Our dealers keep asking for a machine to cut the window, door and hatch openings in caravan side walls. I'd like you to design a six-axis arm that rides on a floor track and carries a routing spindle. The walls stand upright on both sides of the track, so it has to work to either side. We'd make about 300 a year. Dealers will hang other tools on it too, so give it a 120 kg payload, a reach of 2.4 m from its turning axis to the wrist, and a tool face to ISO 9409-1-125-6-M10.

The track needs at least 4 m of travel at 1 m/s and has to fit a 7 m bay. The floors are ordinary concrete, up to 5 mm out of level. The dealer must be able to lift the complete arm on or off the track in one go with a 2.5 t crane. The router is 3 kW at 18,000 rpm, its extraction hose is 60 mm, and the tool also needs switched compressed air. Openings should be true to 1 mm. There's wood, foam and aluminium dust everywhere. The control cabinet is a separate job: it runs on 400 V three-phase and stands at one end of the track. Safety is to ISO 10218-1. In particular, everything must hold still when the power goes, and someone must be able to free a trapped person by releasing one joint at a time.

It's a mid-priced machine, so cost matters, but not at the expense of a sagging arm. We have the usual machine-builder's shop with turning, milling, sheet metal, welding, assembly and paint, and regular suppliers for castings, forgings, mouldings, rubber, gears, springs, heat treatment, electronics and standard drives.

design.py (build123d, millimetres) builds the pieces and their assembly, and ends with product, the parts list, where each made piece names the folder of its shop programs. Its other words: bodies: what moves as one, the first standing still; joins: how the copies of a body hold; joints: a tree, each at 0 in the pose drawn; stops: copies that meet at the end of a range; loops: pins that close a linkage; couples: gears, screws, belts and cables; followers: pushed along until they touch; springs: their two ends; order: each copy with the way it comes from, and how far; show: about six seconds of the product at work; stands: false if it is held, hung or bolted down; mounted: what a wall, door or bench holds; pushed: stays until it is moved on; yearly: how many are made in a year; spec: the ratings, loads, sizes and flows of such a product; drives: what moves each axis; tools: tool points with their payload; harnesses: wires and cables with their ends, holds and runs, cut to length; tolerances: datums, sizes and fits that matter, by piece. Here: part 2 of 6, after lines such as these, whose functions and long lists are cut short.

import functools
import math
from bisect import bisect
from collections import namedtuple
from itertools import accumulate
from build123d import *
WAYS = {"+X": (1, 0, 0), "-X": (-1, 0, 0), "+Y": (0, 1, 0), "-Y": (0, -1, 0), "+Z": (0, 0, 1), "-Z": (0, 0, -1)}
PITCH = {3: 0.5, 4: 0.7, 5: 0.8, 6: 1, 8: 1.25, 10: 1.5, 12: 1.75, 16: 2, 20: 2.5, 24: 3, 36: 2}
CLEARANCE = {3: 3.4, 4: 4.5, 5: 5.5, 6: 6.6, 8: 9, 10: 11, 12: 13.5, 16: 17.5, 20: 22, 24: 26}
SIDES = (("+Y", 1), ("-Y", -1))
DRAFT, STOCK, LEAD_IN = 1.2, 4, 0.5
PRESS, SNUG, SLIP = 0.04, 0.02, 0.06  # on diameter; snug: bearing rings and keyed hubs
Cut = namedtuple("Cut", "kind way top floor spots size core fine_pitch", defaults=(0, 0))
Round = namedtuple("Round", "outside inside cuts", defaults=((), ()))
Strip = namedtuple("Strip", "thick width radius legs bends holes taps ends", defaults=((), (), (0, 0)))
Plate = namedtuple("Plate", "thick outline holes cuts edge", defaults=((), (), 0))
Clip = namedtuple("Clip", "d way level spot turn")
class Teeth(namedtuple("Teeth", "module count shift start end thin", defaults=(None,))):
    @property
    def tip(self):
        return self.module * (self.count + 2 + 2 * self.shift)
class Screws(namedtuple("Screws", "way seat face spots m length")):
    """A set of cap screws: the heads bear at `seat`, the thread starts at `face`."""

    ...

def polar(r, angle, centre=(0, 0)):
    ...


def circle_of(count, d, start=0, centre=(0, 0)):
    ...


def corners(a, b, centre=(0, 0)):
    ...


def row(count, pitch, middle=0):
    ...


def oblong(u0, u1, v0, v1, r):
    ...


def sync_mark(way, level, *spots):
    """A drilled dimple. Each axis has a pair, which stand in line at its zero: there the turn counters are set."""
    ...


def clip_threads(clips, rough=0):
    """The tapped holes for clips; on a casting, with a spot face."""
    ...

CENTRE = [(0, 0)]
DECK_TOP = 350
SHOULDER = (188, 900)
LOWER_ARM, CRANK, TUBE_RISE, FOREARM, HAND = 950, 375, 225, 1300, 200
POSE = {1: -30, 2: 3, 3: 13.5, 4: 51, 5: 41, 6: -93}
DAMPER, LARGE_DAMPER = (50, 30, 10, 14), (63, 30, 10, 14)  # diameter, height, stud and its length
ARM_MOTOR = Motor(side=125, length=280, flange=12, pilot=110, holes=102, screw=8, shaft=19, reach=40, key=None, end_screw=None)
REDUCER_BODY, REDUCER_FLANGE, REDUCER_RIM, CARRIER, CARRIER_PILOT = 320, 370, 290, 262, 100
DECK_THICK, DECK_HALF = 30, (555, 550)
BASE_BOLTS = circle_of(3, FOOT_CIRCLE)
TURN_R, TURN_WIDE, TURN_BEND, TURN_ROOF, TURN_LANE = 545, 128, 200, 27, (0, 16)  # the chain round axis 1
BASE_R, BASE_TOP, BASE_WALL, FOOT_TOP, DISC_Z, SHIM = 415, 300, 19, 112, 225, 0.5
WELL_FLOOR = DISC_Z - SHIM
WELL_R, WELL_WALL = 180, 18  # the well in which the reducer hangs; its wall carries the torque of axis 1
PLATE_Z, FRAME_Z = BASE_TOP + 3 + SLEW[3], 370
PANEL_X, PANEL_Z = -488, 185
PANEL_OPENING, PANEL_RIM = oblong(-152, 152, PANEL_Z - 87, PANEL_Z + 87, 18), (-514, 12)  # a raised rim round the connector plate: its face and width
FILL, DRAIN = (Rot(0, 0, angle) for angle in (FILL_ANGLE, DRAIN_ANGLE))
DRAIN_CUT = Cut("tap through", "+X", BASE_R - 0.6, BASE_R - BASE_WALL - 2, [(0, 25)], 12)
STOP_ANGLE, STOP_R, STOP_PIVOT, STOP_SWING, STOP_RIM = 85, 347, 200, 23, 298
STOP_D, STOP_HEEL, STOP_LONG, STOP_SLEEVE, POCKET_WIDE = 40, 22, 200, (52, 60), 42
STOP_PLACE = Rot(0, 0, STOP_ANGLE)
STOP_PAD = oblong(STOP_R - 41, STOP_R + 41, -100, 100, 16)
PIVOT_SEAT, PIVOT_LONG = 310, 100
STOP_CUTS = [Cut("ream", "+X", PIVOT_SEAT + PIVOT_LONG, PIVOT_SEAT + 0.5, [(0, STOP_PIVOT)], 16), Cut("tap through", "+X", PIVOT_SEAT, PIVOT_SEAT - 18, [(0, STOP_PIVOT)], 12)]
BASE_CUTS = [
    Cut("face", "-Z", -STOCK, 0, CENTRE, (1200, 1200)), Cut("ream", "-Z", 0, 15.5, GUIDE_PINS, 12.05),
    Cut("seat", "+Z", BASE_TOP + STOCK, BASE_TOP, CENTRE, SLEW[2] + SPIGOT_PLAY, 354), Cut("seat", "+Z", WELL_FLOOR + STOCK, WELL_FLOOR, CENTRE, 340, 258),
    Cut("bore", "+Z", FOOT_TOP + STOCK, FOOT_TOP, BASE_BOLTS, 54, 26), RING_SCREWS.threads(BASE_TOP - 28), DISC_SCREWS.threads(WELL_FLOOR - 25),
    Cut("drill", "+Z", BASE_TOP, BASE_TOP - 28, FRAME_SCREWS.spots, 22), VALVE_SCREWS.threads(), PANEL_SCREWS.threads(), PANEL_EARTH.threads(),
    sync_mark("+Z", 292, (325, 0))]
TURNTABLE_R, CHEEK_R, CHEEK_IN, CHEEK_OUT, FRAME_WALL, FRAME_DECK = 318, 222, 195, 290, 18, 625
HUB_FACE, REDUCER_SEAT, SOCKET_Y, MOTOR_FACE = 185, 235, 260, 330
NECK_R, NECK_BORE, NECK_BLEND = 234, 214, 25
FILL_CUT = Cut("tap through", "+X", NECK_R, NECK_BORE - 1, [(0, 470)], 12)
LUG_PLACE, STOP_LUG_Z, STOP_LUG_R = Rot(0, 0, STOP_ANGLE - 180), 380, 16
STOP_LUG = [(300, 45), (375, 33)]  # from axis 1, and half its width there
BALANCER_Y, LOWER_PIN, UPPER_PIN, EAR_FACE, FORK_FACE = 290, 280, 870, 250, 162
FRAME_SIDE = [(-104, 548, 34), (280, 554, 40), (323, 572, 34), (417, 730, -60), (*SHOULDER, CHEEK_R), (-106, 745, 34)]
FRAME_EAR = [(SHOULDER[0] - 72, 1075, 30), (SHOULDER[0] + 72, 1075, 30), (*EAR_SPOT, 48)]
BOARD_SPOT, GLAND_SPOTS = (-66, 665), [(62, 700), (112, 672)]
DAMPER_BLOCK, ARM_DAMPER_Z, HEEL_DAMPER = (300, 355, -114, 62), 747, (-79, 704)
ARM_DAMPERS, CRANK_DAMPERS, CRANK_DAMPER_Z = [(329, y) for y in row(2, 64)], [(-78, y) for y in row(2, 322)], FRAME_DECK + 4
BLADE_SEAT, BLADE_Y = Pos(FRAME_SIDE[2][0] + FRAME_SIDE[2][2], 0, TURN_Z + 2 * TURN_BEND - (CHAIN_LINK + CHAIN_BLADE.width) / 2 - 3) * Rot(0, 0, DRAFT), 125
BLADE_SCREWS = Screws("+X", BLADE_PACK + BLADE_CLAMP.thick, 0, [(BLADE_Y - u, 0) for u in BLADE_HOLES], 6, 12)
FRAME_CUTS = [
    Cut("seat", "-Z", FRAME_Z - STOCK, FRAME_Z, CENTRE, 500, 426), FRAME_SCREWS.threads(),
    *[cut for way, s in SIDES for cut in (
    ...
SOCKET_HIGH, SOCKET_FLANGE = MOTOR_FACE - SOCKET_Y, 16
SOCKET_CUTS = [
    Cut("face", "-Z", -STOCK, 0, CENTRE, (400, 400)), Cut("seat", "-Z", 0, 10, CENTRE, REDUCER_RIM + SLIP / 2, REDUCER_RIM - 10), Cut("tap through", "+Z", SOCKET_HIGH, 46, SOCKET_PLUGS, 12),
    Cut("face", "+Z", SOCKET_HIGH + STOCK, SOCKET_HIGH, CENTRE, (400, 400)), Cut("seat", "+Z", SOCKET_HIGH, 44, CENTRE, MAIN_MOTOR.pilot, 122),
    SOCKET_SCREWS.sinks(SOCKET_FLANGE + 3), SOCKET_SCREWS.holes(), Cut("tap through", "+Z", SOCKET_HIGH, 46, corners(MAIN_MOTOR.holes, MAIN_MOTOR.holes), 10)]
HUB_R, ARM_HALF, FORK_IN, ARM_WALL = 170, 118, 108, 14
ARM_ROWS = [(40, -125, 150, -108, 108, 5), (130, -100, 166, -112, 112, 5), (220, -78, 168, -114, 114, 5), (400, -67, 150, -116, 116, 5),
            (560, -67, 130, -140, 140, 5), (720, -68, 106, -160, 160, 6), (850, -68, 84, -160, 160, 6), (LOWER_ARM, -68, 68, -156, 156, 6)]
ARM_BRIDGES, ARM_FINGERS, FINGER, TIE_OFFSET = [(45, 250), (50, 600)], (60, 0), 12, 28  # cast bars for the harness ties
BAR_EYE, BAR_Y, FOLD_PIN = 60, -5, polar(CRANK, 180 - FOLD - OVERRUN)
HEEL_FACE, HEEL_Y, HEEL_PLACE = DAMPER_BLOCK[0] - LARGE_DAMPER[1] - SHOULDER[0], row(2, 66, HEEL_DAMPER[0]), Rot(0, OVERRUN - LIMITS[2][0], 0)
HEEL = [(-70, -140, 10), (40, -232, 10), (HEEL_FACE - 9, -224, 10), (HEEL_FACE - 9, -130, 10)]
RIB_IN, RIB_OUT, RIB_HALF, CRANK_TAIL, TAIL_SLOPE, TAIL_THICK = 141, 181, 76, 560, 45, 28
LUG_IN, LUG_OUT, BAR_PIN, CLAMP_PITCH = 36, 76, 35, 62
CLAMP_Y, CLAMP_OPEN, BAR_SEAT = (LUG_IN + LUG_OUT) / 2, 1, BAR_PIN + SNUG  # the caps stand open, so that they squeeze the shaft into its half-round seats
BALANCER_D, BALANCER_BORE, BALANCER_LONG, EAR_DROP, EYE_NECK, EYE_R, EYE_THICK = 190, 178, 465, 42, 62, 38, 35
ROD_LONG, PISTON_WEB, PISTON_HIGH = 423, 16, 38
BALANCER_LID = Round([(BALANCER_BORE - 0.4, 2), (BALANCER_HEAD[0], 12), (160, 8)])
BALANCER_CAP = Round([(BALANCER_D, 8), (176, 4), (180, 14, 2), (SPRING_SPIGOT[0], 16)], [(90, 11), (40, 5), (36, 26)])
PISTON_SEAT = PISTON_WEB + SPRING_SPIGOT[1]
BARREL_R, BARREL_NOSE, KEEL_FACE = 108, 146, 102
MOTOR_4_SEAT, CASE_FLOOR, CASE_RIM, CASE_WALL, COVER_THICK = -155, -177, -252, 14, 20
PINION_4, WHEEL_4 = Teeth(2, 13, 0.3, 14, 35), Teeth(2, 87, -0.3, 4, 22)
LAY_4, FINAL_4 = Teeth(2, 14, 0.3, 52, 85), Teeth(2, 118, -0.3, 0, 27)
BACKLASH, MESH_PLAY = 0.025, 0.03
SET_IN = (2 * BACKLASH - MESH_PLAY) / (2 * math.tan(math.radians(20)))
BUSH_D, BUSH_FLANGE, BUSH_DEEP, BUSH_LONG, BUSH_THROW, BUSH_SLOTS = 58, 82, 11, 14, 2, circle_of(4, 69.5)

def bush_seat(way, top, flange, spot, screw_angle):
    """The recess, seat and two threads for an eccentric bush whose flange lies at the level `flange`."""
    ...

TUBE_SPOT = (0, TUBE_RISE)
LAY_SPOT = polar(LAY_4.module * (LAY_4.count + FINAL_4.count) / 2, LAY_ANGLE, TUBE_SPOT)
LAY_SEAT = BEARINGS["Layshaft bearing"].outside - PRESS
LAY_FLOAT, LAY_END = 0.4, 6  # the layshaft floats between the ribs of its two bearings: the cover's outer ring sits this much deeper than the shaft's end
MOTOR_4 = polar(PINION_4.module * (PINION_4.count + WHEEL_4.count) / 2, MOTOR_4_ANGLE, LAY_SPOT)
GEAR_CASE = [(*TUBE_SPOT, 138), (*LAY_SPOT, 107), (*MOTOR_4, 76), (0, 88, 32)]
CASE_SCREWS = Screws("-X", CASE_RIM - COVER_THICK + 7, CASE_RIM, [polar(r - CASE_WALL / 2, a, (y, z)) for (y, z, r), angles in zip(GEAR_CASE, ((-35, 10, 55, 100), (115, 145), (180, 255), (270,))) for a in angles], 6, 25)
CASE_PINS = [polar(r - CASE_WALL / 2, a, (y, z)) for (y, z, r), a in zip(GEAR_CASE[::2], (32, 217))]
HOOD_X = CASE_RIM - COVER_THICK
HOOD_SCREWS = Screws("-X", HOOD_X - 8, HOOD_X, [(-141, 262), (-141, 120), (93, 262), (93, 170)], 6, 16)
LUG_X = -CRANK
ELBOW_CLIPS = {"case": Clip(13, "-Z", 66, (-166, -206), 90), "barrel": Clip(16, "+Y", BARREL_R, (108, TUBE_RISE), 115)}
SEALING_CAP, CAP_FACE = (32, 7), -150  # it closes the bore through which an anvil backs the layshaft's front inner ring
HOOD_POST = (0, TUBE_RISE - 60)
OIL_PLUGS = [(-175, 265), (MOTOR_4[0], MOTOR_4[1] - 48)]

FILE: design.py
ELBOW_CUTS = [
    *clip_threads(ELBOW_CLIPS, 5),
    Cut("face", "+X", BARREL_NOSE + STOCK, BARREL_NOSE, [TUBE_SPOT], (240, 240)), Cut("seat", "+X", BARREL_NOSE, 98, [TUBE_SPOT], 180 - PRESS, 166),
    Cut("slot", "+X", -144, MOTOR_4_SEAT, [(MOTOR_4[0] - 12, MOTOR_4[1] - 12)], (156, 156, 11)),
    Cut("seat", "+X", MOTOR_4_SEAT, MOTOR_4_SEAT - 4, [MOTOR_4], ARM_MOTOR.pilot), Cut("bore", "+X", MOTOR_4_SEAT - 4, CASE_FLOOR - 1, [MOTOR_4], 40),
    Cut("tap", "+X", MOTOR_4_SEAT, MOTOR_4_SEAT - 15, corners(ARM_MOTOR.holes, ARM_MOTOR.holes, MOTOR_4), 8),
    Cut("face", "-X", LUG_X - STOCK, LUG_X, CENTRE, (180, 110)), Cut("trough", "-X", LUG_X, LUG_X + BAR_SEAT / 2, CENTRE, (180, BAR_SEAT)),
    Cut("tap", "-X", LUG_X, LUG_X + 33, corners(2 * CLAMP_Y, CLAMP_PITCH), 12), sync_mark("+Y", BARREL_R + 2, (BARREL_NOSE - 10, TUBE_RISE)),
    Cut("slot", "-X", CASE_RIM - STOCK, CASE_RIM, [(-73, 212)], (440, 316, 32)), CASE_SCREWS.threads(), Cut("ream", "-X", CASE_RIM, CASE_RIM + 8, CASE_PINS, 6),
    Cut("seat", "-X", CASE_FLOOR, CASE_FLOOR + 25, [TUBE_SPOT], 140 - PRESS, 126), Cut("seat", "-X", CASE_FLOOR, CASE_FLOOR + 12, [LAY_SPOT], LAY_SEAT),
    Cut("bore", "-X", CASE_FLOOR + 12, CASE_FLOOR + 13, [LAY_SPOT], 38), Cut("seat", "-X", CASE_FLOOR + 13, CAP_FACE + 4, [LAY_SPOT], SEALING_CAP[0]),
    *[cut for way, s in SIDES for cut in (
        Cut("bore", way, s * (KEEL_FACE + STOCK), s * KEEL_FACE, CENTRE, 104, 28), Cut("seat", way, s * KEEL_FACE, s * (KEEL_FACE - 15), CENTRE, 50, 28),
        Cut("tap through", way, s * (KEEL_FACE - 15), s * LUG_IN, CENTRE, 36, 28))]]
GEAR_COVER = Plate(COVER_THICK, GEAR_CASE, cuts=[
    Cut("seat", "+Z", COVER_THICK, 8, [TUBE_SPOT], 100), Cut("bore", "+Z", 8, 0, [TUBE_SPOT], 84),
    Cut("seat", "+Z", COVER_THICK, LAY_END - LAY_FLOAT, [LAY_SPOT], LAY_SEAT), Cut("bore", "+Z", LAY_END - LAY_FLOAT, LAY_END - 1, [LAY_SPOT], 38),
    Cut("seat", "+Z", COVER_THICK, 7, [MOTOR_4], 21 - PRESS), Cut("ream", "+Z", COVER_THICK, 0, CASE_PINS, 6.02),
    Cut("bore", "-Z", 0, 7, CASE_SCREWS.spots, 11), Cut("drill", "-Z", 7, COVER_THICK, CASE_SCREWS.spots, 6.6), Cut("tap", "-Z", 0, 11, [*HOOD_SCREWS.spots, HOOD_POST], 6),
    Cut("tap through", "-Z", 0, COVER_THICK, OIL_PLUGS, 12)])
ELBOW_SHAFT = Round([(36, 48, 2), (32, 4), (50 - SLIP / 2, 14), (65 + SNUG, 45, "ground"), (62, 4), (65, 13, 2)], cuts=[Cut("ream", "+Z", 128, 118, circle_of(2, 40), 8)])
ELBOW_SPACER = Round([(76, 5.5)], [(65.2, 5.5)])
TUBE_D, TUBE_END, TUBE_PILOT = 180, 410, 110
TUBE_SCREWS = Screws("+X", TUBE_END + 20, TUBE_END, [p for p in circle_of(10, 138, 18) if abs(p[0]) > 1], 12, 40)
TUBE_LONG = TUBE_END - HOOD_X
TUBE_SHAFT = Round([(80, 44), (95, 15, 2), (92, 4), (98 + 2 * PRESS, 34, "ground"), (100 + SNUG, 58, "ground"), (112, 215), (130 + SNUG, 32, "ground"),
                    (150, 20, "ground"), (TUBE_D, 182), (170, 78), (TUBE_PILOT - SLIP, 6)],
                   cuts=[Cut("slot", "+X", 50, 44, [(0, 79)], (12, 28, 6)), Cut("tap", "+Z", TUBE_LONG, TUBE_LONG - 24, TUBE_SCREWS.spots, 12), sync_mark("+X", TUBE_D / 2, (0, BARREL_NOSE + 14 - HOOD_X))])
TUBE_BORE = [(32, 0), (32, 120), (40, 200), (42, 400), (78, 450), (78, 590), (72, 615), (48, 640), (44, TUBE_LONG + 6)]  # cored
FINAL_GEAR = Round([(FINAL_4.tip, 27), (110, 5)], [(98, 32, "ground")])
LAY_COLLAR = (34, 4)  # it closes over the keyway, and bears on the inner ring of the NJ 204 alone
LAY_WHEEL = Round([LAY_COLLAR, (WHEEL_4.tip + 0.1, 18)], [(21, 22, "ground")])  # the blank is turned full
LAYSHAFT = Round([(20 + SNUG, 14, "ground"), (21 + PRESS, 22, "ground"), (24, 16), (LAY_4.tip, 33), (24, 2), (20 + SNUG, 14, "ground")], cuts=[Cut("slot", "+X", 11, 7, [(0, 25)], (6, 16, 3))])
MOTOR_PINION = Round([(15 - SLIP / 2, 14, "ground"), (PINION_4.tip, 21), (21, 24), (32, 38)], [(0, 62), (ARM_MOTOR.shaft - PRESS, 35, "ground")])
KEYWAYS = {"Final gear": (12, 52.3), "Lay wheel": (6, 13.3)}  # DIN 6885: width, and the roof from the axis

# ---------------------------------------------------------------- extender, wrist, axes 5 and 6
WRIST_BACK, WRIST_R, WRIST_IN, WRIST_FLOOR, WRIST_RIM, MOTOR_5_SEAT = -250, 102, 71, 86, 100, -285
CROTCH, CROTCH_R, CHEEK_EDGE = -138, 98, 12  # the body ends in a round brow between the cheeks, whose inner edges are rounded
WRIST_WAIST, FLANK_X, FLANK_R, FLANK_SLOPE = 11, -105, 600, 0.094  # behind its gears the wrist narrows toward the extender


def wrist_outline(r, back, corner):
    rear = r - WRIST_WAIST + FLANK_SLOPE * (back + corner - WRIST_BACK) - corner
    return [(back + corner, -rear, corner), (FLANK_X, FLANK_R - r, FLANK_R), (0, 0, r), (FLANK_X, r - FLANK_R, FLANK_R), (back + corner, rear, corner)]


EXTENDER_END = FOREARM + WRIST_BACK
EXTENDER_ROWS = [(TUBE_END - STOCK, -93, 93, -93, 93, 2), (540, -93, 93, -93, 93, 2), (590, -90, 90, -90, 90, 2), (790, -90, 90, -90, 90, 2),
                 (825, -90.5, 90.5, -98, 98, 2.4), (865, -91, 91, -114, 114, 3), (930, -91, 91, -124, 124, 3.4), (EXTENDER_END + STOCK, -91, 91, -140, 140, 4.5)]
EXTENDER_BRIDGE = 510
WRIST_SCREWS = Screws("+X", WRIST_BACK + 60, WRIST_BACK, corners(90, 156), 12, 80)
WRIST_PINS = [(0, z) for z in row(2, 156)]
EXTENDER_CUTS = [
    Cut("face", "+X", EXTENDER_END + STOCK, EXTENDER_END, CENTRE, (300, 240)), Cut("tap", "+X", EXTENDER_END, EXTENDER_END - 24, WRIST_SCREWS.spots, 12),
    Cut("ream", "+X", EXTENDER_END, EXTENDER_END - 11, WRIST_PINS, 10),
    Cut("face", "-X", TUBE_END - STOCK, TUBE_END, CENTRE, (220, 220)), Cut("seat", "-X", TUBE_END, TUBE_END + 25, CENTRE, TUBE_PILOT, 102),
    Cut("groove", "-X", TUBE_SCREWS.seat, TUBE_SCREWS.seat + 6, CENTRE, 160, TUBE_PILOT), Cut("drill", "-X", TUBE_END, TUBE_SCREWS.seat, TUBE_SCREWS.spots, 13.5)]
TILT_GEAR_TEETH, CLUSTER_TEETH = Teeth(3, 54, -0.3, 23, 49), Teeth(3, 16, 0.3, 0, 28)
WHEEL_5, PINION_5 = Teeth(2, 77, -0.3, 0, 12), Teeth(2, 14, 0.3, 199, 213)
BEVEL_MODULE, BEVEL_TEETH, BEVEL_FACE, BEVEL_PLAY = 2, (12, 45), 13, 0.05
HUB_X = SET_IN - CLUSTER_TEETH.module * (CLUSTER_TEETH.count + TILT_GEAR_TEETH.count) / 2
BEVEL_X = HUB_X + SET_IN - WHEEL_5.module * (WHEEL_5.count + PINION_5.count) / 2
HUB_THROW, CLUSTER_Y, COVER_PINS = 0.2, 88, [(-60, z) for z in row(2, 186)]
TILT_FACE, TILT_SEAT, TILT_BACK, TILT_NOSE, DISC_X = 66, 75, -76, 130, 180
COVER_SPOTS = [*[polar(94, a) for a in (-90, -30, 30, 90)], *[(x, s * z) for x, z in ((-110, 94), (-220, 86.5)) for s in (-1, 1)]]
WRIST_CLIPS = {"pocket": Clip(10, "-Y", 1 - WRIST_FLOOR, (-135, 44), 90)}
WRIST_CUTS = [
    *clip_threads(WRIST_CLIPS, 1),
    *[cut for way, s in SIDES for cut in (
        Cut("face", way, s * (WRIST_RIM + STOCK), s * WRIST_RIM, [(-80, 0)], (400, 240)), Cut("seat", way, s * WRIST_FLOOR, s * TILT_SEAT, CENTRE, 125 + SNUG, 116),
        Cut("tap", way, s * WRIST_RIM, s * (WRIST_RIM - 14), COVER_SPOTS, 5))],
    Cut("seat", "-Y", -WRIST_FLOOR, -73, [(BEVEL_X, 0)], 42 - SNUG), Cut("bore", "-Y", -73, -57, [(BEVEL_X, 0)], 36),
    *bush_seat("+Y", WRIST_FLOOR + 3, WRIST_FLOOR - 1, (BEVEL_X, BUSH_THROW), 90), Cut("bore", "+Y", CLUSTER_Y - BUSH_LONG - 0.4, 57, [(BEVEL_X, 0)], 38),
    Cut("bore", "+Y", WRIST_FLOOR + 1, WRIST_FLOOR - 1, [(HUB_X, 0)], 38), Cut("seat", "+Y", WRIST_FLOOR - 1, WRIST_IN - 1, [(HUB_X, -HUB_THROW)], 20),
    Cut("ream", "+Y", WRIST_RIM, WRIST_RIM - 8, COVER_PINS, 6), sync_mark("+X", WRIST_R - 2, (-90, 0)),
    Cut("bore", "-X", MOTOR_5_SEAT - STOCK, MOTOR_5_SEAT, CENTRE, 180, 102), Cut("seat", "-X", MOTOR_5_SEAT, MOTOR_5_SEAT + 8, CENTRE, ARM_MOTOR.pilot, 102),
    Cut("slot", "-X", WRIST_BACK - STOCK, WRIST_BACK, [(0, -89), (0, 89)], (290, 48, 11)), Cut("slot", "-X", WRIST_BACK - STOCK, WRIST_BACK, [(-102, 0), (102, 0)], (72, 170, 11)),
    Cut("tap", "-X", MOTOR_5_SEAT, MOTOR_5_SEAT + 16, corners(ARM_MOTOR.holes, ARM_MOTOR.holes), 8), Cut("ream", "-X", WRIST_BACK, WRIST_BACK + 12, WRIST_PINS, 10.05),
    Cut("drill", "-X", WRIST_BACK, CROTCH, WRIST_SCREWS.spots, 13.5), WRIST_SCREWS.sinks(CROTCH)]
# The two side covers are crowned shells from one pattern, flush with the cheeks. Their screws lie sunk in the rounded edge.
COVER_R, COVER_HIGH, COVER_LEAN = 100, 43, math.tan(math.radians(2))
# Sections over the gears and at the back: half width, height of the eaves and of the crown, and the radius of the edge.
COVER_OUTSIDE, COVER_INSIDE = ((COVER_R, 34, COVER_HIGH, 32), (COVER_R - WRIST_WAIST, 18, 40, 32)), ((86, 29, 37, 12), (75, 15, 34, 20))
COVER_OUTLINE = wrist_outline(COVER_R, WRIST_BACK + 1, 2)
COVER_SCREWS = [Screws("+Z", 17, 0, COVER_SPOTS[:-2], 5, 30), Screws("+Z", 12, 0, COVER_SPOTS[-2:], 5, 25)]
COVER_CUTS = [Cut("face", "-Z", -STOCK, 0, [(-80, 0)], (400, 240)), *[cut for screws in COVER_SCREWS for cut in (screws.sinks(34), screws.holes())]]
WRIST_PLUG, HUB_SPOT, BOSS_FACE, SEAL_FACE = (-160, 20), (HUB_X, HUB_THROW), 30, 40
# Two twin clamps lead the tool's cable and hose along the gear cover to the middle of axis 5
TWIN_CLIP, TWIN_LANES = (22, 36, 17), dict(zip(("cable", "hose"), row(2, 20)))
TWIN_SCREW = Screws("+Z", TWIN_CLIP[2], 0, CENTRE, 5, 25)
TWIN_SCREWS = {name: TWIN_SCREW._replace(seat=level + TWIN_CLIP[2], face=level, spots=[(x, 0)]) for name, x, level in (("wrist", -228, 38), ("pivot", 0, 41))}
GEAR_SIDE_CUTS = [*COVER_CUTS, Cut("bore", "-Z", BOSS_FACE - 3, BOSS_FACE, [HUB_SPOT, WRIST_PLUG], 44), Cut("seat", "-Z", BOSS_FACE, BOSS_FACE + 7, [HUB_SPOT], 18),
                  Cut("ream", "-Z", 0, 8.5, COVER_PINS, 6.02), Cut("bore", "+Z", COVER_HIGH + 1, SEAL_FACE, [HUB_SPOT, WRIST_PLUG], 22),
                  Cut("drill", "+Z", SEAL_FACE, BOSS_FACE + 7, [HUB_SPOT], 10.5), Cut("tap through", "+Z", SEAL_FACE, BOSS_FACE, [WRIST_PLUG], 12),
                  *[cut for screws in TWIN_SCREWS.values() for cut in (Cut("slot", "+Z", screws.face + 4, screws.face, screws.spots, (26, 40, 6)), screws.threads())]]
WRIST_POCKET = wrist_outline(86, WRIST_BACK + 11, 20)
GASKET, GASKET_SQUEEZED = 0.5, 0.4
JOURNAL_CIRCLE = 76
TRUNNION_SPOTS, GEAR_SPOTS = circle_of(6, JOURNAL_CIRCLE, 30), circle_of(10, JOURNAL_CIRCLE)
DRIVE_PIN_D, DRIVE_PIN_LONG = 8, 28
DRIVE_PIN_WALL, DRIVE_PIN_TAPER, DRIVE_PIN_SLOT = 1.5, 1.8, 1
# Eight screws of class 12.9, tightened to 80 Nm with thread locker, clamp the tilt gear to the tilting body on degreased faces
# Two spring pins on the same circle key it without play. They are pushed in through the seated gear, until half of each is in the body
GEAR_PINS, GEAR_PIN_TOP = GEAR_SPOTS[::5], DRIVE_PIN_LONG / 2
GEAR_SCREWS = Screws("+Z", 30, 0, [spot for spot in GEAR_SPOTS if spot not in GEAR_PINS], 10, 50)
TRUNNION_SCREWS = Screws("+Z", 14.5, 0, TRUNNION_SPOTS, 10, 35)
TILT_GEAR = Round([(100 + SNUG, 22, "ground"), (107, 1), (TILT_GEAR_TEETH.tip, 26)], cuts=[
    GEAR_SCREWS.sinks(TILT_GEAR_TEETH.end), GEAR_SCREWS.holes(),
    Cut("bore", "+Z", TILT_GEAR_TEETH.end, GEAR_PIN_TOP + 2, GEAR_PINS, CLEARANCE[GEAR_SCREWS.m]), Cut("drill", "+Z", GEAR_PIN_TOP + 2, 0, GEAR_PINS, DRIVE_PIN_D)])
TILT_SHIM = Plate(0.5, [(0, 0, 49.5)], [(0, 0, 54), *[(*p, 11) for p in TRUNNION_SPOTS]])  # chosen to the measured gap, it sets the two tilt bearings
# The lines of motor 6 lie round a drum on the trunnion as a coil, which opens and closes like a clock spring. A clip on the drum holds its inner end, so nothing twists in the bore
COIL_DRUM, COIL_ANGLE = (99, 16), 240
DRUM_END = 26.5 + COIL_DRUM[1]
COIL_CLIPS = {"trunnion": Clip(10, "+Z", DRUM_END, polar(38, COIL_ANGLE), COIL_ANGLE - 180)}
TRUNNION = Round([(100 + SNUG, 21.5, "ground"), (107, 5), COIL_DRUM], [(52, DRUM_END)],
                 [TRUNNION_SCREWS.sinks(DRUM_END), TRUNNION_SCREWS.holes(), *clip_threads(COIL_CLIPS)])
CLUSTER_FLATS, CLUSTER_STUB, CLUSTER_LONG = 36, 42, CLUSTER_TEETH.end + WHEEL_5.end
CLUSTER_PINION = Round([(CLUSTER_TEETH.tip, CLUSTER_TEETH.end), (CLUSTER_STUB, WHEEL_5.end)], [(26 - SNUG, CLUSTER_LONG, "ground")],
                       [Cut("slot", "+Z", CLUSTER_LONG, CLUSTER_TEETH.end, [(x, 0) for x in row(2, CLUSTER_FLATS + PRESS + 14)], (14, 38, 6))])
CLUSTER_WHEEL = Round([(WHEEL_5.tip, WHEEL_5.end)], [(32, WHEEL_5.end)], [Cut("slot", "+Z", WHEEL_5.end, -0.5, CENTRE, (CLUSTER_FLATS, CLUSTER_STUB + 0.1, 9))])
# The hub turns in the housing and in the dowelled cover, and its journal is ground off centre.
# Its end stands out of the cover: a spanner on two flats sets the mesh with the wrist closed, and a nut locks it
HUB_JOURNAL, JOURNAL_STEP = 20 - SNUG, 3
GEAR_HUB = Round([(20 - SNUG, 13, "ground"), (34, 2.8), (19.5, 2), (20.5, 40.6), (18 - SNUG, 7, "ground"), (7.7, 3), (10, 8, 1.5), (7.7, 6)],
                 cuts=[Cut("slot", "+Z", 82.4, 77.4, [(x, 0) for x in row(2, 6 + 8)], (8, 20, 3))])
HUB_SEAL = (10.7, 18, 1.5)
BEVEL_SHAFT = Round([(20 + SNUG / 2, 172, "ground"), (24, 27), (PINION_5.tip, 14)], cuts=[Cut("slot", "+X", 10.5, 6.5, [(0, 114)], (6, 16, 3)), Cut("tap", "-Z", 0, 20, CENTRE, 8)])
THRUST_WASHER = Round([(34, 2.25)], [(20.2, 2.25)])
# The end screw clamps inner rings, sleeve, wheel and spacer as one stack. The ball bearing takes the thrust, the roller bearing floats, and shims set the bevel mesh
BEVEL_HUB, BEVEL_SHIM = (10, 46), (20, 28, 0.5)
BEVEL_SPACER = Round([(26, 27.5)], [(20.2, 27.5)])
BEVEL_SLEEVE = Round([(26, 82.5)], [(20.2, 82.5)])
TILT_ROWS = [(TILT_BACK, -58, 58, -58, 58, 5), (-20, -67, 67, -64, 64, 5), (45, -68, 68, -65, 65, 4), (100, -68, 68, -68, 68, 2.2), (TILT_NOSE + STOCK, -68, 68, -68, 68, 2)]
HAND_SCREWS = Screws("+X", TILT_NOSE + 30, TILT_NOSE, circle_of(8, 122, 22.5), 6, 40)  # class 12.9, tightened to 16 Nm
TILT_COVER_SCREWS = Screws("-X", TILT_BACK - 2, TILT_BACK, corners(80, 80), 5, 10)
TILT_CUTS = [
    Cut("face", "+X", TILT_NOSE + STOCK, TILT_NOSE, CENTRE, (160, 160)), Cut("seat", "+X", TILT_NOSE, TILT_NOSE - 14, CENTRE, 110, 84), HAND_SCREWS.threads(),
    *[cut for (way, s), screws in zip(SIDES, (GEAR_SCREWS, TRUNNION_SCREWS)) for cut in (
        Cut("seat", way, s * (TILT_FACE + 3), s * TILT_FACE, CENTRE, 100 + SLIP / 2), Cut("tap through", way, s * TILT_FACE, s * 38, screws.spots, screws.m))],
    Cut("drill", "+Y", TILT_FACE, TILT_FACE + GEAR_PIN_TOP - DRIVE_PIN_LONG - 1, GEAR_PINS, DRIVE_PIN_D), TILT_COVER_SCREWS.threads(), sync_mark("-Y", -68, (TILT_NOSE - 20, 0))]
TILT_COVER = Plate(2, oblong(-50, 50, -50, 50, 14), [(*p, 5.5) for p in TILT_COVER_SCREWS.spots])
# Tool face to ISO 9409-1-125-6-M10: six M10 on 125, a recess of 80 H7 and a 10 mm dowel.
TOOL_SPOTS, TOOL_PIN = circle_of(6, 125), (0, 62.5)
# Eight screws of class 12.9, tightened to 40 Nm with thread locker, clamp the disc to the reducer's output on degreased faces
# Two spring pins on the same circle key it without play. They go in first, flush with the floor of the recess, with their slots along the circle
OUTPUT_SPOTS, RECESS_FLOOR = circle_of(10, 60), 14
DRIVE_PINS = OUTPUT_SPOTS[::5]
OUTPUT_SCREWS = Screws("+Z", 5, 0, [spot for spot in OUTPUT_SPOTS if spot not in DRIVE_PINS], 8, 20)
TOOL_DISC = Round([(146, 12), (160, 8)], [(30, RECESS_FLOOR), (80, 6)], [
    OUTPUT_SCREWS.sinks(RECESS_FLOOR), OUTPUT_SCREWS.holes(), Cut("drill", "+Z", RECESS_FLOOR, 0, DRIVE_PINS, DRIVE_PIN_D),
    Cut("tap through", "+Z", 20, 0, TOOL_SPOTS, 10), Cut("ream", "+Z", 20, 10, [TOOL_PIN], 10), sync_mark("-X", -80, (0, 16))])

# ---------------------------------------------------------------- spindle and tool lines
BRACKET_CENTRE, BRACKET_TURN, TOOL_LINE = 80, -60, 8
SADDLE_SPOTS = corners(60, 136, (80, 0))
SPINDLE_BRACKET = Strip(10, 160, 15, (215, 125), (-55,), [*[(0, BRACKET_CENTRE + u, v, 11) for u, v in TOOL_SPOTS], (0, *polar(TOOL_PIN[1], 90 - BRACKET_TURN, (BRACKET_CENTRE, 0)), 10.3)],
                        [(1, *p, 8) for p in SADDLE_SPOTS], ends=(79, 12))  # its round end is flush with the tool disc
# The tool's lines land on the bracket's edge, along axis 6 and close to it, so that their loop winds only round the hand's neck, however far axis 5 is bent
FLANGE_THREAD = Cut("tap", "+Y", SPINDLE_BRACKET.width / 2, SPINDLE_BRACKET.width / 2 - 10, [(104, SPINDLE_BRACKET.thick / 2)], TWIN_SCREW.m)
SPINDLE_BACK, COWL_END, SPINDLE_FRONT, SPINDLE_NOSE, SPINDLE_WIDE, SPINDLE_HIGH, CUTTER_TIP = -218, -138, 170, 235, 120, 130, 310
# The dust hood slips over a collar on the spindle. The stub under it takes the shop's 60 mm extraction hose.
DUST_HOOD, DUST_HOOD_LONG, COLLAR = (150, 150, 3), 225, (60, 86)
DUST_STUB, STUB_X = (60, 2, 62), 62  # diameter, wall, length
DUST_HOOD_X = COLLAR[0] + DUST_HOOD_LONG / 2
COLLAR_SCREWS = [Screws(way, s * DUST_HOOD[0] / 2, s * (DUST_HOOD[0] / 2 - DUST_HOOD[2]), [(sum(COLLAR) / 2, z) for z in row(2, 80)], 6, 12) for way, s in SIDES]
STUB_SEAT = Cut("bore", "-Z", -DUST_HOOD[1] / 2, DUST_HOOD[2] + 1 - DUST_HOOD[1] / 2, [(STUB_X, 0)], DUST_STUB[0] + 0.2)
CABLE_ARM = dict(d=16, thread=24, legs=(37, 140), angle=65, radius=32)
CABLE_ARM_TIP = Pos(CABLE_ARM["radius"], 0, CABLE_ARM["legs"][0]) * Rot(0, CABLE_ARM["angle"], 0) * Pos(-CABLE_ARM["radius"], 0, CABLE_ARM["legs"][1])
TIP_THREAD = TWIN_SCREW.threads()
CHAIN_BRACKET = Strip(10, 80, 10, (60, 290), (90,), [(0, 40, -22, 9), (0, 40, 22, 9), *[(1, u, 0, 7.5) for u in row(2, 80, TURN_R - CHEEK_OUT - 20)]], ends=(8, 8))


# ---------------------------------------------------------------- modelling aids
def cross_section(x, y0, y1, z0, z1, n, mid, slope):
    """The outline across X at x: y0 to y1 wide at height mid, z0 to z1 high. n: 2 an ellipse, 3 full, 6 nearly square; (above, below) if they differ. Both halves lean in from mid by slope, the draft."""
    y, half, edges = (y0 + y1) / 2, (y1 - y0) / 2, []
    for high, power in zip((z1 - mid, z0 - mid), n if isinstance(n, tuple) else (n, n)):
        lean = min(slope * abs(high), 0.6 * half)
        turns = [k * math.pi / 400 for k in range(401)]
        rise = [abs(math.sin(t)) ** (2 / power) if 0 < k < 400 else 0 for k, t in enumerate(turns)]
        fine = [Vector(x, y + (half - lean * r) * math.copysign(abs(math.cos(t)) ** (2 / power), math.cos(t)), mid + high * r) for t, r in zip(turns, rise)]
        run = [0, *accumulate((b - a).length for a, b in zip(fine, fine[1:]))]
        spots = [(bisect(run, s := run[-1] * k / 12) - 1, s) for k in range(1, 12)]
        points = [fine[0], *(fine[i] + (fine[i + 1] - fine[i]) * ((s - run[i]) / (run[i + 1] - run[i])) for i, s in spots), fine[-1]]
        ways = [Vector(0, -lean, way * high).normalized() * (run[-1] / 12) for way in (1, -1)]
        edges.append(Edge.make_spline(points, ways, parameters=list(range(13)), scale=False))
    return Wire(edges)


def even(rows):
    """Rows at even steps, on curves that pass through the given ones and never overshoot them: a loft through uneven sections bulges."""
    flat = [(*r[:5], *(r[5] if isinstance(r[5], tuple) else (r[5], r[5])), r[6]) for r in rows]
    steps = [math.hypot(b[0] - a[0], max(abs(v - u) for u, v in zip(a[1:5], b[1:5]))) for a, b in zip(flat, flat[1:])]
    rates = [[(v - u) / h for u, v in zip(a, b)] for a, b, h in zip(flat, flat[1:], steps)]
    slopes = [rates[0], *([2 * p * q / (p + q) if p * q > 0 else 0 for p, q in zip(a, b)] for a, b in zip(rates, rates[1:])), rates[-1]]
    out, count = [], min(max(round(sum(steps) / 15), 20), 40)
    for i in range(count):
        s, k = i * sum(steps) / (count - 1), 0
        while k < len(steps) - 1 and s > steps[k]:
            s, k = s - steps[k], k + 1
        t, h = s / steps[k], steps[k]
        r = [(1 + 2 * t) * (1 - t) ** 2 * a + t * (1 - t) ** 2 * h * p + t * t * (3 - 2 * t) * b + t * t * (t - 1) * h * q for a, b, p, q in zip(flat[k], flat[k + 1], slopes[k], slopes[k + 1])]
        out.append((*r[:5], (r[5], r[6]), r[7]))
    return out


def lofted(rows, at, wall=0):
    """A smooth drafted solid along the X of `at`, through rows (x, y0, y1, z0, z1, fullness); with a wall, the room inside it."""
    rows = even([(x, y0 + wall, y1 - wall, z0 + wall, z1 - wall, n, 0) for x, y0, y1, z0, z1, n in rows])
    return Solid.make_loft([at * cross_section(*r, math.tan(math.radians(1.5))) for r in rows])


UPRIGHT = Plane((0, 0, 0), x_dir=(0, 0, 1), z_dir=(0, 1, 0))  # rows run along z, parted at y = 0
LYING = Plane((0, 0, 0), x_dir=(1, 0, 0), z_dir=(0, 1, 0))  # rows run along x, parted at y = 0


def point(way, level, spot=(0, 0)):
    xyz = list(spot[:2])
    xyz.insert("XYZ".index(way[-1]), level)
    return Vector(*xyz)

def along(way, level, spot=(0, 0), turn=0):
    """The place at that level and spot whose z points along `way`."""
    return Plane(point(way, level, spot), x_dir=(0, 1, 0) if way[1] == "X" else (1, 0, 0), z_dir=WAYS[way]).location * Rot(0, 0, turn)


def belt_arcs(circles, inset=0):
    """Start, middle and end of the belt's arc on each circle."""
    normals = [math.degrees(math.atan2(b[1] - a[1], b[0] - a[0]) - math.acos((a[2] - b[2]) / math.dist(a[:2], b[:2]))) for a, b in zip(circles, [*circles[1:], circles[0]])]
    arcs = []
    for k, (u, v, r) in enumerate(circles):
        swept = (normals[k] - normals[k - 1]) % 360 - (360 if r < 0 else 0)
        arcs.append([polar(r - inset, normals[k - 1] + swept * f, (u, v)) for f in (0, 0.5, 1)])
    return arcs


def belt(circles, axis="Z", level=0, inset=0):
    if len(circles) == 1:
        return Wire.make_circle(circles[0][2] - inset, Plane(along("+" + axis, level, circles[0])))
    arcs = [[point(axis, level, p) for p in arc] for arc in belt_arcs(circles, inset)]
    return Wire([edge for arc, after in zip(arcs, [*arcs[1:], arcs[0]]) for edge in (Edge.make_three_point_arc(*arc), Edge.make_line(arc[2], after[0]))])


def prism(circles, axis, start, end, inset=0):
    return Solid.extrude(Face(belt(circles, axis, start, inset)), point(axis, end - start))


def wedge(points, axis, start, end):
    return Solid.extrude(Face(Wire.make_polygon([point(axis, start, p) for p in points])), point(axis, end - start))


def rod(d, axis, start, end, spot=(0, 0)):
    return prism([(*spot, d / 2)], axis, start, end)


def soften(solid, axis, levels, radius):
    """Rounds the edges that lie in those levels."""
    k = "XYZ".index(axis)
    return solid.fillet(radius, [e for e in solid.edges() if any(all(abs(tuple(e @ t)[k] - level) < 1e-4 for t in (0, 0.5, 1)) for level in levels)])


def slab(circles, axis, start, end, edge=0, parting=0, draft=DRAFT):
    """A cast prism, drafted away from its parting, with rounded ends."""
    levels = sorted({start, end, min(max(parting, start), end)})
    solid = Solid.make_loft([belt(circles, axis, v, abs(v - parting) * math.tan(math.radians(draft))) for v in levels], ruled=True)
    return soften(solid, axis, [v for v in (start, end) if v != parting], edge) if edge else solid


def spun(points, place=Location()):
    """A profile of (radius, height, corner radius if any), revolved about z."""
    with BuildPart() as solid:
        with BuildSketch(Plane.XZ) as profile:
            Polygon(*[p[:2] for p in points], align=None)
            for p in points:
                if len(p) == 3:
                    fillet(profile.vertices().sort_by_distance((*p[:2], 0))[0], p[2])
        revolve(axis=Axis.Z)
    return solid.part.solid().moved(place)


def barrel(r, start, end, spot=(0, 0), edge=4):
    """A round cast boss along y, drafted away from y = 0."""
    slope = math.tan(math.radians(DRAFT))
    return spun([(0, start), (r + start * slope, start, edge), (r, 0), (r - end * slope, end, edge), (0, end)], along("+Y", 0, spot, 100))


def cutter(cut):
    """What one machined feature takes away, from z = 0 down."""
    depth = abs(cut.top - cut.floor)
    if cut.kind == "face":
        return wedge(corners(*cut.size), "Z", 1, -depth)
    if cut.kind == "slot":
        u, v, r = cut.size
        with BuildSketch() as slot:
            if 2 * r < min(u, v):
                RectangleRounded(u, v, r)
            else:
                SlotOverall(max(u, v), 2 * r, rotation=90 * (v > u))
        return Solid.extrude(slot.face(), (0, 0, -depth))
    if cut.kind == "trough":
        return rod(min(cut.size), "XY"[cut.size[1] > cut.size[0]], *row(2, max(cut.size)))
    r = cut.size / 2
    if cut.kind == "tap":
        pilot, deeper = r - PITCH[cut.size] / 2, depth + 2 * PITCH[cut.size]
        return spun([(0, 0), (r, 0), (r, -depth), (pilot, -depth), (pilot, -deeper), (0, -deeper)])
    if cut.kind == "seat":
        return spun([(0, 0), (r + LEAD_IN, 0), (r, -LEAD_IN), (r, -depth), (0, -depth)])
    if cut.kind == "spigot":
        return spun([(cut.core / 2 - LEAD_IN, 0), (r, 0), (r, -depth), (cut.core / 2, -depth), (cut.core / 2, -LEAD_IN)])
    return rod(cut.size, "Z", 0, -depth)


def machine(cuts, frame=Location()):
    """Takes the machined features out of the part that is being built."""
    for cut in cuts:
        tool = cutter(cut)
        add([tool.moved(frame * along(cut.way, cut.top, spot, 0 if cut.kind in ("face", "slot", "trough") else 17)) for spot in cut.spots], mode=Mode.SUBTRACT)


def spans(steps):
    """Each turned step as (diameter, from, to, note)."""
    ends = list(accumulate(step[1] for step in steps))
    return [(step[0], end - step[1], end, step[2] if len(step) > 2 else None) for step, end in zip(steps, ends)]


def contour(steps, side):
    """The (radius, z) outline of turned steps, outside (1) or inside (-1), with a lead-in on each open corner."""
    laid, points = spans(steps), []
    for k, (d, z0, z1, _) in enumerate(laid):
        open_start, open_end = (d > 0 and (not 0 <= j < len(laid) or side * (d - laid[j][0]) > 3 * LEAD_IN) for j in (k - 1, k + 1))
        points += [(d / 2 - side * LEAD_IN, z0), (d / 2, z0 + LEAD_IN)] if open_start else [(d / 2, z0)]
        points += [(d / 2, z1 - LEAD_IN), (d / 2 - side * LEAD_IN, z1)] if open_end else [(d / 2, z1)]
    return points


def turned(sizes):
    outside = contour(sizes.outside, 1)
    inside = contour(sizes.inside, -1) or [(0, 0), (0, outside[-1][1])]
    with BuildPart() as piece:
        add(spun(outside + inside[::-1]))
        machine(sizes.cuts)
    return piece.part


def plate(sizes):
    with BuildPart() as piece:
        add(prism(sizes.outline, "Z", 0, sizes.thick))
        if sizes.edge:
            fillet(piece.edges().group_by(Axis.Z)[-1], sizes.edge)
        for x, y, d in sizes.holes:
            with Locations((x, y, sizes.thick)):
                Hole(d / 2)
        machine(sizes.cuts)
    return piece.part


def leg(sizes, number):
    """Where a leg of a bent strip starts: x along it, its underside on z = 0."""
    place = Location()
    for length, angle in zip(sizes.legs[:number], sizes.bends):
        pivot = sizes.radius + sizes.thick if angle > 0 else -sizes.radius
        place = place * Pos(length, 0, pivot) * Rot(0, -angle, 0) * Pos(0, 0, -pivot)
    return place


def bent(sizes):
    half = sizes.width / 2
    with BuildPart() as piece:
        for k, length in enumerate(sizes.legs):
            with BuildSketch(Plane(leg(sizes, k))) as flat:
                Rectangle(length, sizes.width, align=(Align.MIN, Align.CENTER))
                for end, radius in zip((0, -1), sizes.ends):
                    if radius and k == end % len(sizes.legs):
                        fillet(flat.vertices().group_by(Axis.X)[end], radius)
            extrude(amount=sizes.thick)
            for angle in sizes.bends[k:k + 1]:
                end = Face(Wire.make_polygon([(length, -half, 0), (length, half, 0), (length, half, sizes.thick), (length, -half, sizes.thick)]))
                hinge = Axis((length, 0, sizes.radius + sizes.thick), (0, -1, 0)) if angle > 0 else Axis((length, 0, -sizes.radius), (0, 1, 0))
                add(Solid.revolve(end, abs(angle), hinge).moved(leg(sizes, k)))
        for k, x, y, d in (*sizes.holes, *sizes.taps):
            add(rod(d, "Z", 0, sizes.thick, (x, y)).moved(leg(sizes, k)), mode=Mode.SUBTRACT)
    return piece.part


def box_section(sizes, length):
    wide, high, wall = sizes
    with BuildPart() as tube:
        with BuildSketch(Plane.YZ):
            RectangleRounded(wide, high, 2 * wall)
            RectangleRounded(wide - 2 * wall, high - 2 * wall, wall, mode=Mode.SUBTRACT)
        extrude(amount=length / 2, both=True)
    return tube.part


def flank(module, count, shift, play=BACKLASH):
    """(radius, half of the gap in degrees) at the root, and at three places up a 20 degree involute."""
    pressure, pitch = math.radians(20), module * count / 2
    base, root, tip = pitch * math.cos(pressure), pitch + module * (shift - 1.25), pitch + module * (shift + 1)
    start = math.hypot(base, max(pitch * math.sin(pressure) - module * (1 - shift) / math.sin(pressure), 0))
    half = (math.pi * module / 4 - shift * module * math.tan(pressure) + play / 2) / pitch - math.tan(pressure) + pressure
    curve = [(r, math.degrees(half + math.tan(math.acos(base / r)) - math.acos(base / r))) for r in (start, (start + tip) / 2, tip)]
    return [(root, curve[0][1] - math.degrees(0.18 * module / root)), *curve]


def toothed(teeth):
    """A spur wheel with a gap on +x."""
    side, step, edges = flank(*teeth[:3], teeth.thin or BACKLASH), 360 / teeth.count, []
    for k in range(teeth.count):
        up = [(*polar(r, k * step + a), teeth.start) for r, a in side]
        down = [(*polar(r, (k + 1) * step - a), teeth.start) for r, a in side[::-1]]
        onward = (*polar(side[0][0], (k + 1) * step + side[0][1]), teeth.start)
        edges += [Edge.make_line(*up[:2]), Edge.make_three_point_arc(*up[1:]), Edge.make_line(up[3], down[0]),
                  Edge.make_three_point_arc(*down[:3]), Edge.make_line(*down[2:]), Edge.make_line(down[3], onward)]
    return Solid.extrude(Face(Wire(edges)), (0, 0, teeth.end - teeth.start))


def gear(sizes, teeth, keyway=None):
    root = 2 * flank(*teeth[:3])[0][0] - 0.1
    length = sum(step[1] for step in sizes.outside)
    with BuildPart() as wheel:
        outline = [(min(r, root / 2) if teeth.start <= z <= teeth.end else r, z) for r, z in contour(sizes.outside, 1)]
        add(spun([(0, 0), *dict.fromkeys(outline), (0, length)]))
        add(toothed(teeth))
        if sizes.inside:
            bore = [p for p in contour(sizes.inside, -1) if p[0]]
            add(spun([(0, bore[0][1]), *bore, (0, bore[-1][1])]), mode=Mode.SUBTRACT)
        if keyway:
            Box(keyway[1], keyway[0], length, align=(Align.MIN, Align.CENTER, Align.MIN), mode=Mode.SUBTRACT)
        machine(sizes.cuts)
    return wheel.part


def bridge(spot, half, axis, y=0):
    """A cast bar across a cored room, with a finger along `axis` for a cable tie."""
    return [rod(FINGER + 2, "Y", -half, half, spot), Solid.make_cylinder(FINGER / 2, TIE_OFFSET + 14, Plane(point("Y", y, spot), z_dir=WAYS["+" + axis]))]


def casting(skin, rooms, cuts):
    with BuildPart() as piece:
        add(skin)
        for room in rooms:
            add(room, mode=Mode.SUBTRACT)
        machine(cuts)
    return piece.part


# ---------------------------------------------------------------- the links' frames in the pose
WORLD = Location()
ON_DECK = Pos(0, 0, DECK_TOP - DECK_THICK)
ON_BASE = Pos(0, 0, DECK_TOP)
ON_FRAME = ON_BASE * Rot(0, 0, POSE[1])
ON_SHOULDER = ON_FRAME * Pos(SHOULDER[0], 0, SHOULDER[1])
ON_ARM = ON_SHOULDER * Rot(0, POSE[2], 0)
ON_CRANK = ON_SHOULDER * Rot(0, POSE[3], 0)
ON_BAR = ON_CRANK * Pos(-CRANK, BAR_Y, 0) * Rot(0, POSE[2] - POSE[3], 0)
ON_ELBOW = ON_ARM * Pos(0, 0, LOWER_ARM) * Rot(0, POSE[3] - POSE[2], 0)
ON_TUBE = ON_ELBOW * Pos(0, 0, TUBE_RISE) * Rot(POSE[4], 0, 0)
ON_WRIST = ON_TUBE * Pos(FOREARM, 0, 0)
ON_TILT = ON_WRIST * Rot(0, POSE[5], 0)
ON_DISC = ON_TILT * along("+X", DISC_X, turn=POSE[6])
ON_BRACKET = ON_DISC * Rot(0, 0, BRACKET_TURN) * Pos(-BRACKET_CENTRE, 0, HAND - DISC_X)
ON_SPINDLE = ON_BRACKET * leg(SPINDLE_BRACKET, 1) * Pos(0, 0, SPINDLE_BRACKET.thick + SPINDLE_HIGH / 2) * Rot(0, 180, 0)
TAIL = Pos(-CRANK_TAIL, 0, 0) * Rot(0, TAIL_SLOPE, 0)  # the counterweight's seat on the crank
BALANCER_LINE = polar(UPPER_PIN, 90 - POSE[2], (0, -LOWER_PIN))
BALANCER_SPAN, BALANCER_LEAN = math.hypot(*BALANCER_LINE), math.degrees(math.atan2(*BALANCER_LINE))
LID_Z = -EAR_DROP - spans(BALANCER_LID.outside)[-1][2]
CAP_Z = LID_Z + BALANCER_LID.outside[0][1] - BALANCER_LONG - BALANCER_CAP.outside[0][1]
PISTON_Z = EYE_NECK + ROD_LONG + PISTON_SEAT - BALANCER_SPAN
SPRING_FITTED = PISTON_Z - CAP_Z - spans(BALANCER_CAP.outside)[-1][1]


# ---------------------------------------------------------------- castings: the outer skin, the cored rooms, the finished piece
@functools.cache
def base_skin():
    with BuildPart() as skin:
        add(spun([(0, -STOCK), (BASE_R, -STOCK), (BASE_R - 8, 274, 16), (312, 294), (306, BASE_TOP + STOCK), (0, BASE_TOP + STOCK)], Rot(0, 0, 180)))
        add(slab(oblong(-502, -318, -205, 205, 34), "Z", -STOCK, BASE_TOP, edge=14, parting=-STOCK))  # connector box
        add(soften(prism(PANEL_OPENING, "X", PANEL_X + 10, PANEL_RIM[0], inset=-PANEL_RIM[1]), "X", [PANEL_RIM[0]], 6))
        wings = [belt([(x, -y, 24), (u, -w, 24), (u, w, 24), (x, y, 24)], "Z", z) for x, y, u, w, z in ((-468, 232, -176, 368, -STOCK), (-388, 226, -182, 358, 262))]  # flat flanks, which end in a step over the feet
        add(soften(Solid.make_loft(wings, ruled=True), "Z", [262], 12))
        with PolarLocations(0, 3):
            add(slab(oblong(380, 540, -52, 52, 22), "Z", -STOCK, FOOT_TOP + STOCK, edge=8, parting=-STOCK))
        add(slab(STOP_PAD, "Z", 260, STOP_RIM, edge=3, parting=260).moved(STOP_PLACE))
    return skin.part


def stop_pocket(wall, bottom):
    """The sides lie along the stop pin at the two ends of its swing; chips fall out at the bottom."""
    flank = [polar(STOP_D / 2, -STOP_SWING, polar(reach, 90 - STOP_SWING, (0, STOP_PIVOT))) for reach in (70, 130)]
    half = [(y + wall, z) for y, z in ((30, bottom), (30, STOP_PIVOT), *flank)]
    return wedge(half + [(-y, z) for y, z in half[::-1]], "X", STOP_R - POCKET_WIDE / 2 - wall, STOP_R + POCKET_WIDE / 2 + 2 * wall).moved(STOP_PLACE)


def base_rooms():
    inner, roof, well = BASE_R - BASE_WALL, BASE_TOP - 28, WELL_R + WELL_WALL
    with BuildPart() as room:
        add(spun([(0, -10), (inner, -10), (inner - 8, 256, 14), (300, roof), (well, roof, 8), (well, WELL_FLOOR - 25, 8), (130, WELL_FLOOR - 25),
                  (130, WELL_FLOOR + STOCK), (WELL_R, WELL_FLOOR + STOCK), (WELL_R, BASE_TOP + 10), (0, BASE_TOP + 10)], Rot(0, 0, 180)))
        add(prism(oblong(-468, -300, -180, 180, 20), "Z", -10, roof + 6))
        wings = [belt([(x, -y, 10), (-186, -w, 10), (-186, w, 10), (x, y, 10)], "Z", z) for x, y, w, z in ((-456, 230, 358, -10), (-386, 222, 350, 243))]
        add(Solid.make_loft(wings, ruled=True) - rod(2 * (well + WELL_WALL), "Z", -20, roof))  # the room in the flanks ends short of the well
        with PolarLocations(0, 3):
            add(prism(oblong(360, 448, -30, 30, 14), "Z", -10, 92))
        add(prism(oblong(-122, 122, PANEL_Z - 58, PANEL_Z + 58, 20), "X", -450, PANEL_X))
        add(prism(PANEL_OPENING, "X", PANEL_X, PANEL_RIM[0] - 4))
        add([stop_pocket(BASE_WALL, STOP_PIVOT - 28), rod(36, "X", STOP_CUTS[1].floor, STOP_R, (0, STOP_PIVOT)).moved(STOP_PLACE)], mode=Mode.SUBTRACT)
        add(stop_pocket(0, STOP_PIVOT - 40))
    return [room.part, *[rod(CLEARANCE[24] + 2, "Z", -10, FOOT_TOP + 10, spot) for spot in BASE_BOLTS]]


def make_base():
    with BuildPart() as base:
        add(casting(base_skin(), base_rooms(), BASE_CUTS))
        machine(STOP_CUTS, STOP_PLACE)
        add(spun([(0, 1), (8, 1), (8, 0), (0, -4.8)], STOP_PLACE * along("+X", PIVOT_SEAT, (0, STOP_PIVOT), 17)), mode=Mode.SUBTRACT)  # the cone in which the pivot's shoulder seats
        machine([DRAIN_CUT], DRAIN)
    return base.part


@functools.cache
def frame_skin():
    with BuildPart() as skin:
        add(spun([(0, 320), (307, 320), (307, 354), (TURNTABLE_R, 362), (TURNTABLE_R, 398, 6), (NECK_R, 420, 16), (NECK_R, 532, 30), (120, 600), (0, 600)]))  # turntable and neck
        lug = [belt([(y, STOP_LUG_Z, STOP_LUG_R) for y in row(2, 2 * (half - STOP_LUG_R))], "X", x) for x, half in STOP_LUG]
        add(soften(Solid.make_loft(lug, ruled=True), "X", [STOP_LUG[1][0]], 5).moved(LUG_PLACE))
        add(slab(FRAME_SIDE, "Y", -CHEEK_OUT, CHEEK_OUT, edge=20))
        fillet(skin.edges(Select.NEW), NECK_BLEND)
        add(slab(FRAME_EAR, "Y", -EAR_FACE - 3, EAR_FACE + 3, edge=10))
    return skin.part


def frame_rooms():
    inside = CHEEK_OUT - FRAME_WALL
    with BuildPart() as gap:  # between the cheeks
        add(wedge([(-150, FRAME_DECK), (300, FRAME_DECK), (300, 700), (420, 700), (420, 1240), (-150, 1240)], "Y", -CHEEK_IN, CHEEK_IN))
        add([prism(oblong(*DAMPER_BLOCK, 3), "Z", 690, ARM_DAMPER_Z), *[rod(DAMPER[0] + 2, "Z", FRAME_DECK, CRANK_DAMPER_Z, spot) for spot in CRANK_DAMPERS]], mode=Mode.SUBTRACT)
        for way, _ in SIDES:
            add(spun([(0, 0), (156, 0), (156, REDUCER_SEAT + STOCK), (185, REDUCER_SEAT + STOCK), (185, CHEEK_OUT + 5), (0, CHEEK_OUT + 5)], along(way, 0, SHOULDER)))
    with BuildPart() as room:
        for _, s in SIDES:
            add(prism(FRAME_SIDE, "Y", s * (CHEEK_IN + FRAME_WALL), s * inside, inset=FRAME_WALL + 5))
        add(rod(2 * CHEEK_R - 28, "Y", -CHEEK_OUT, CHEEK_OUT, SHOULDER), mode=Mode.SUBTRACT)
        add(prism(oblong(-112, 322, 540, FRAME_DECK - 16, 14), "Y", -inside, inside))
        add(spun([(0, 310), (298, 310), (298, FRAME_Z - STOCK), (NECK_BORE, FRAME_Z - STOCK), (NECK_BORE, 520, 16), (105, 585), (0, 585)]))
        add(prism(oblong(20, 206, -92, 92, 14), "Z", 500, 560))
        add(rod(384, "Z", 520, 556) & wedge(corners(420, 420, (100, 0)), "Z", 500, 560))  # leaves a blunt edge where the neck's vault meets the floor of the cheeks
        add(prism(oblong(-28, 278, -154, 154, 24), "Z", 560, FRAME_DECK + 5))
        add(prism(oblong(BOARD_SPOT[0] - 28, BOARD_SPOT[0] + 28, BOARD_SPOT[1] - 82, BOARD_SPOT[1] + 82, 5), "Y", -CHEEK_OUT - 5, 5 - inside))
    return [gap.part, room.part]


def make_shoulder_frame():
    with BuildPart() as frame:
        add(casting(frame_skin(), frame_rooms(), FRAME_CUTS))
        machine([FILL_CUT], FILL)
        machine([BLADE_SCREWS.threads()], BLADE_SEAT)
    return frame.part


def socket_skin():
    r = REDUCER_FLANGE / 2
    return spun([(0, -STOCK), (r + 1, -STOCK), (r, SOCKET_FLANGE + 2), (160, SOCKET_FLANGE + 2), (157, 58, 16), (120, 68), (118, SOCKET_HIGH + STOCK), (0, SOCKET_HIGH + STOCK)])


def socket_rooms():
    return [spun([(0, -10), (141, -10), (140, 46, 14), (61, 46), (61, SOCKET_HIGH + 10), (0, SOCKET_HIGH + 10)])]


def make_motor_socket():
    return casting(socket_skin(), socket_rooms(), SOCKET_CUTS)


@functools.cache
def lower_arm_skin():
    with BuildPart() as skin:
        add(lofted(ARM_ROWS, UPRIGHT))
        add(barrel(HUB_R, -ARM_HALF, HUB_FACE + STOCK, edge=8))
        add(slab(HEEL, "Y", *HEEL_Y, edge=4).moved(HEEL_PLACE))
        add(slab([(0, UPPER_PIN, 38), (0, LOWER_ARM, 75)], "Y", -FORK_FACE - STOCK, FORK_FACE + STOCK, edge=6))
    return skin.part
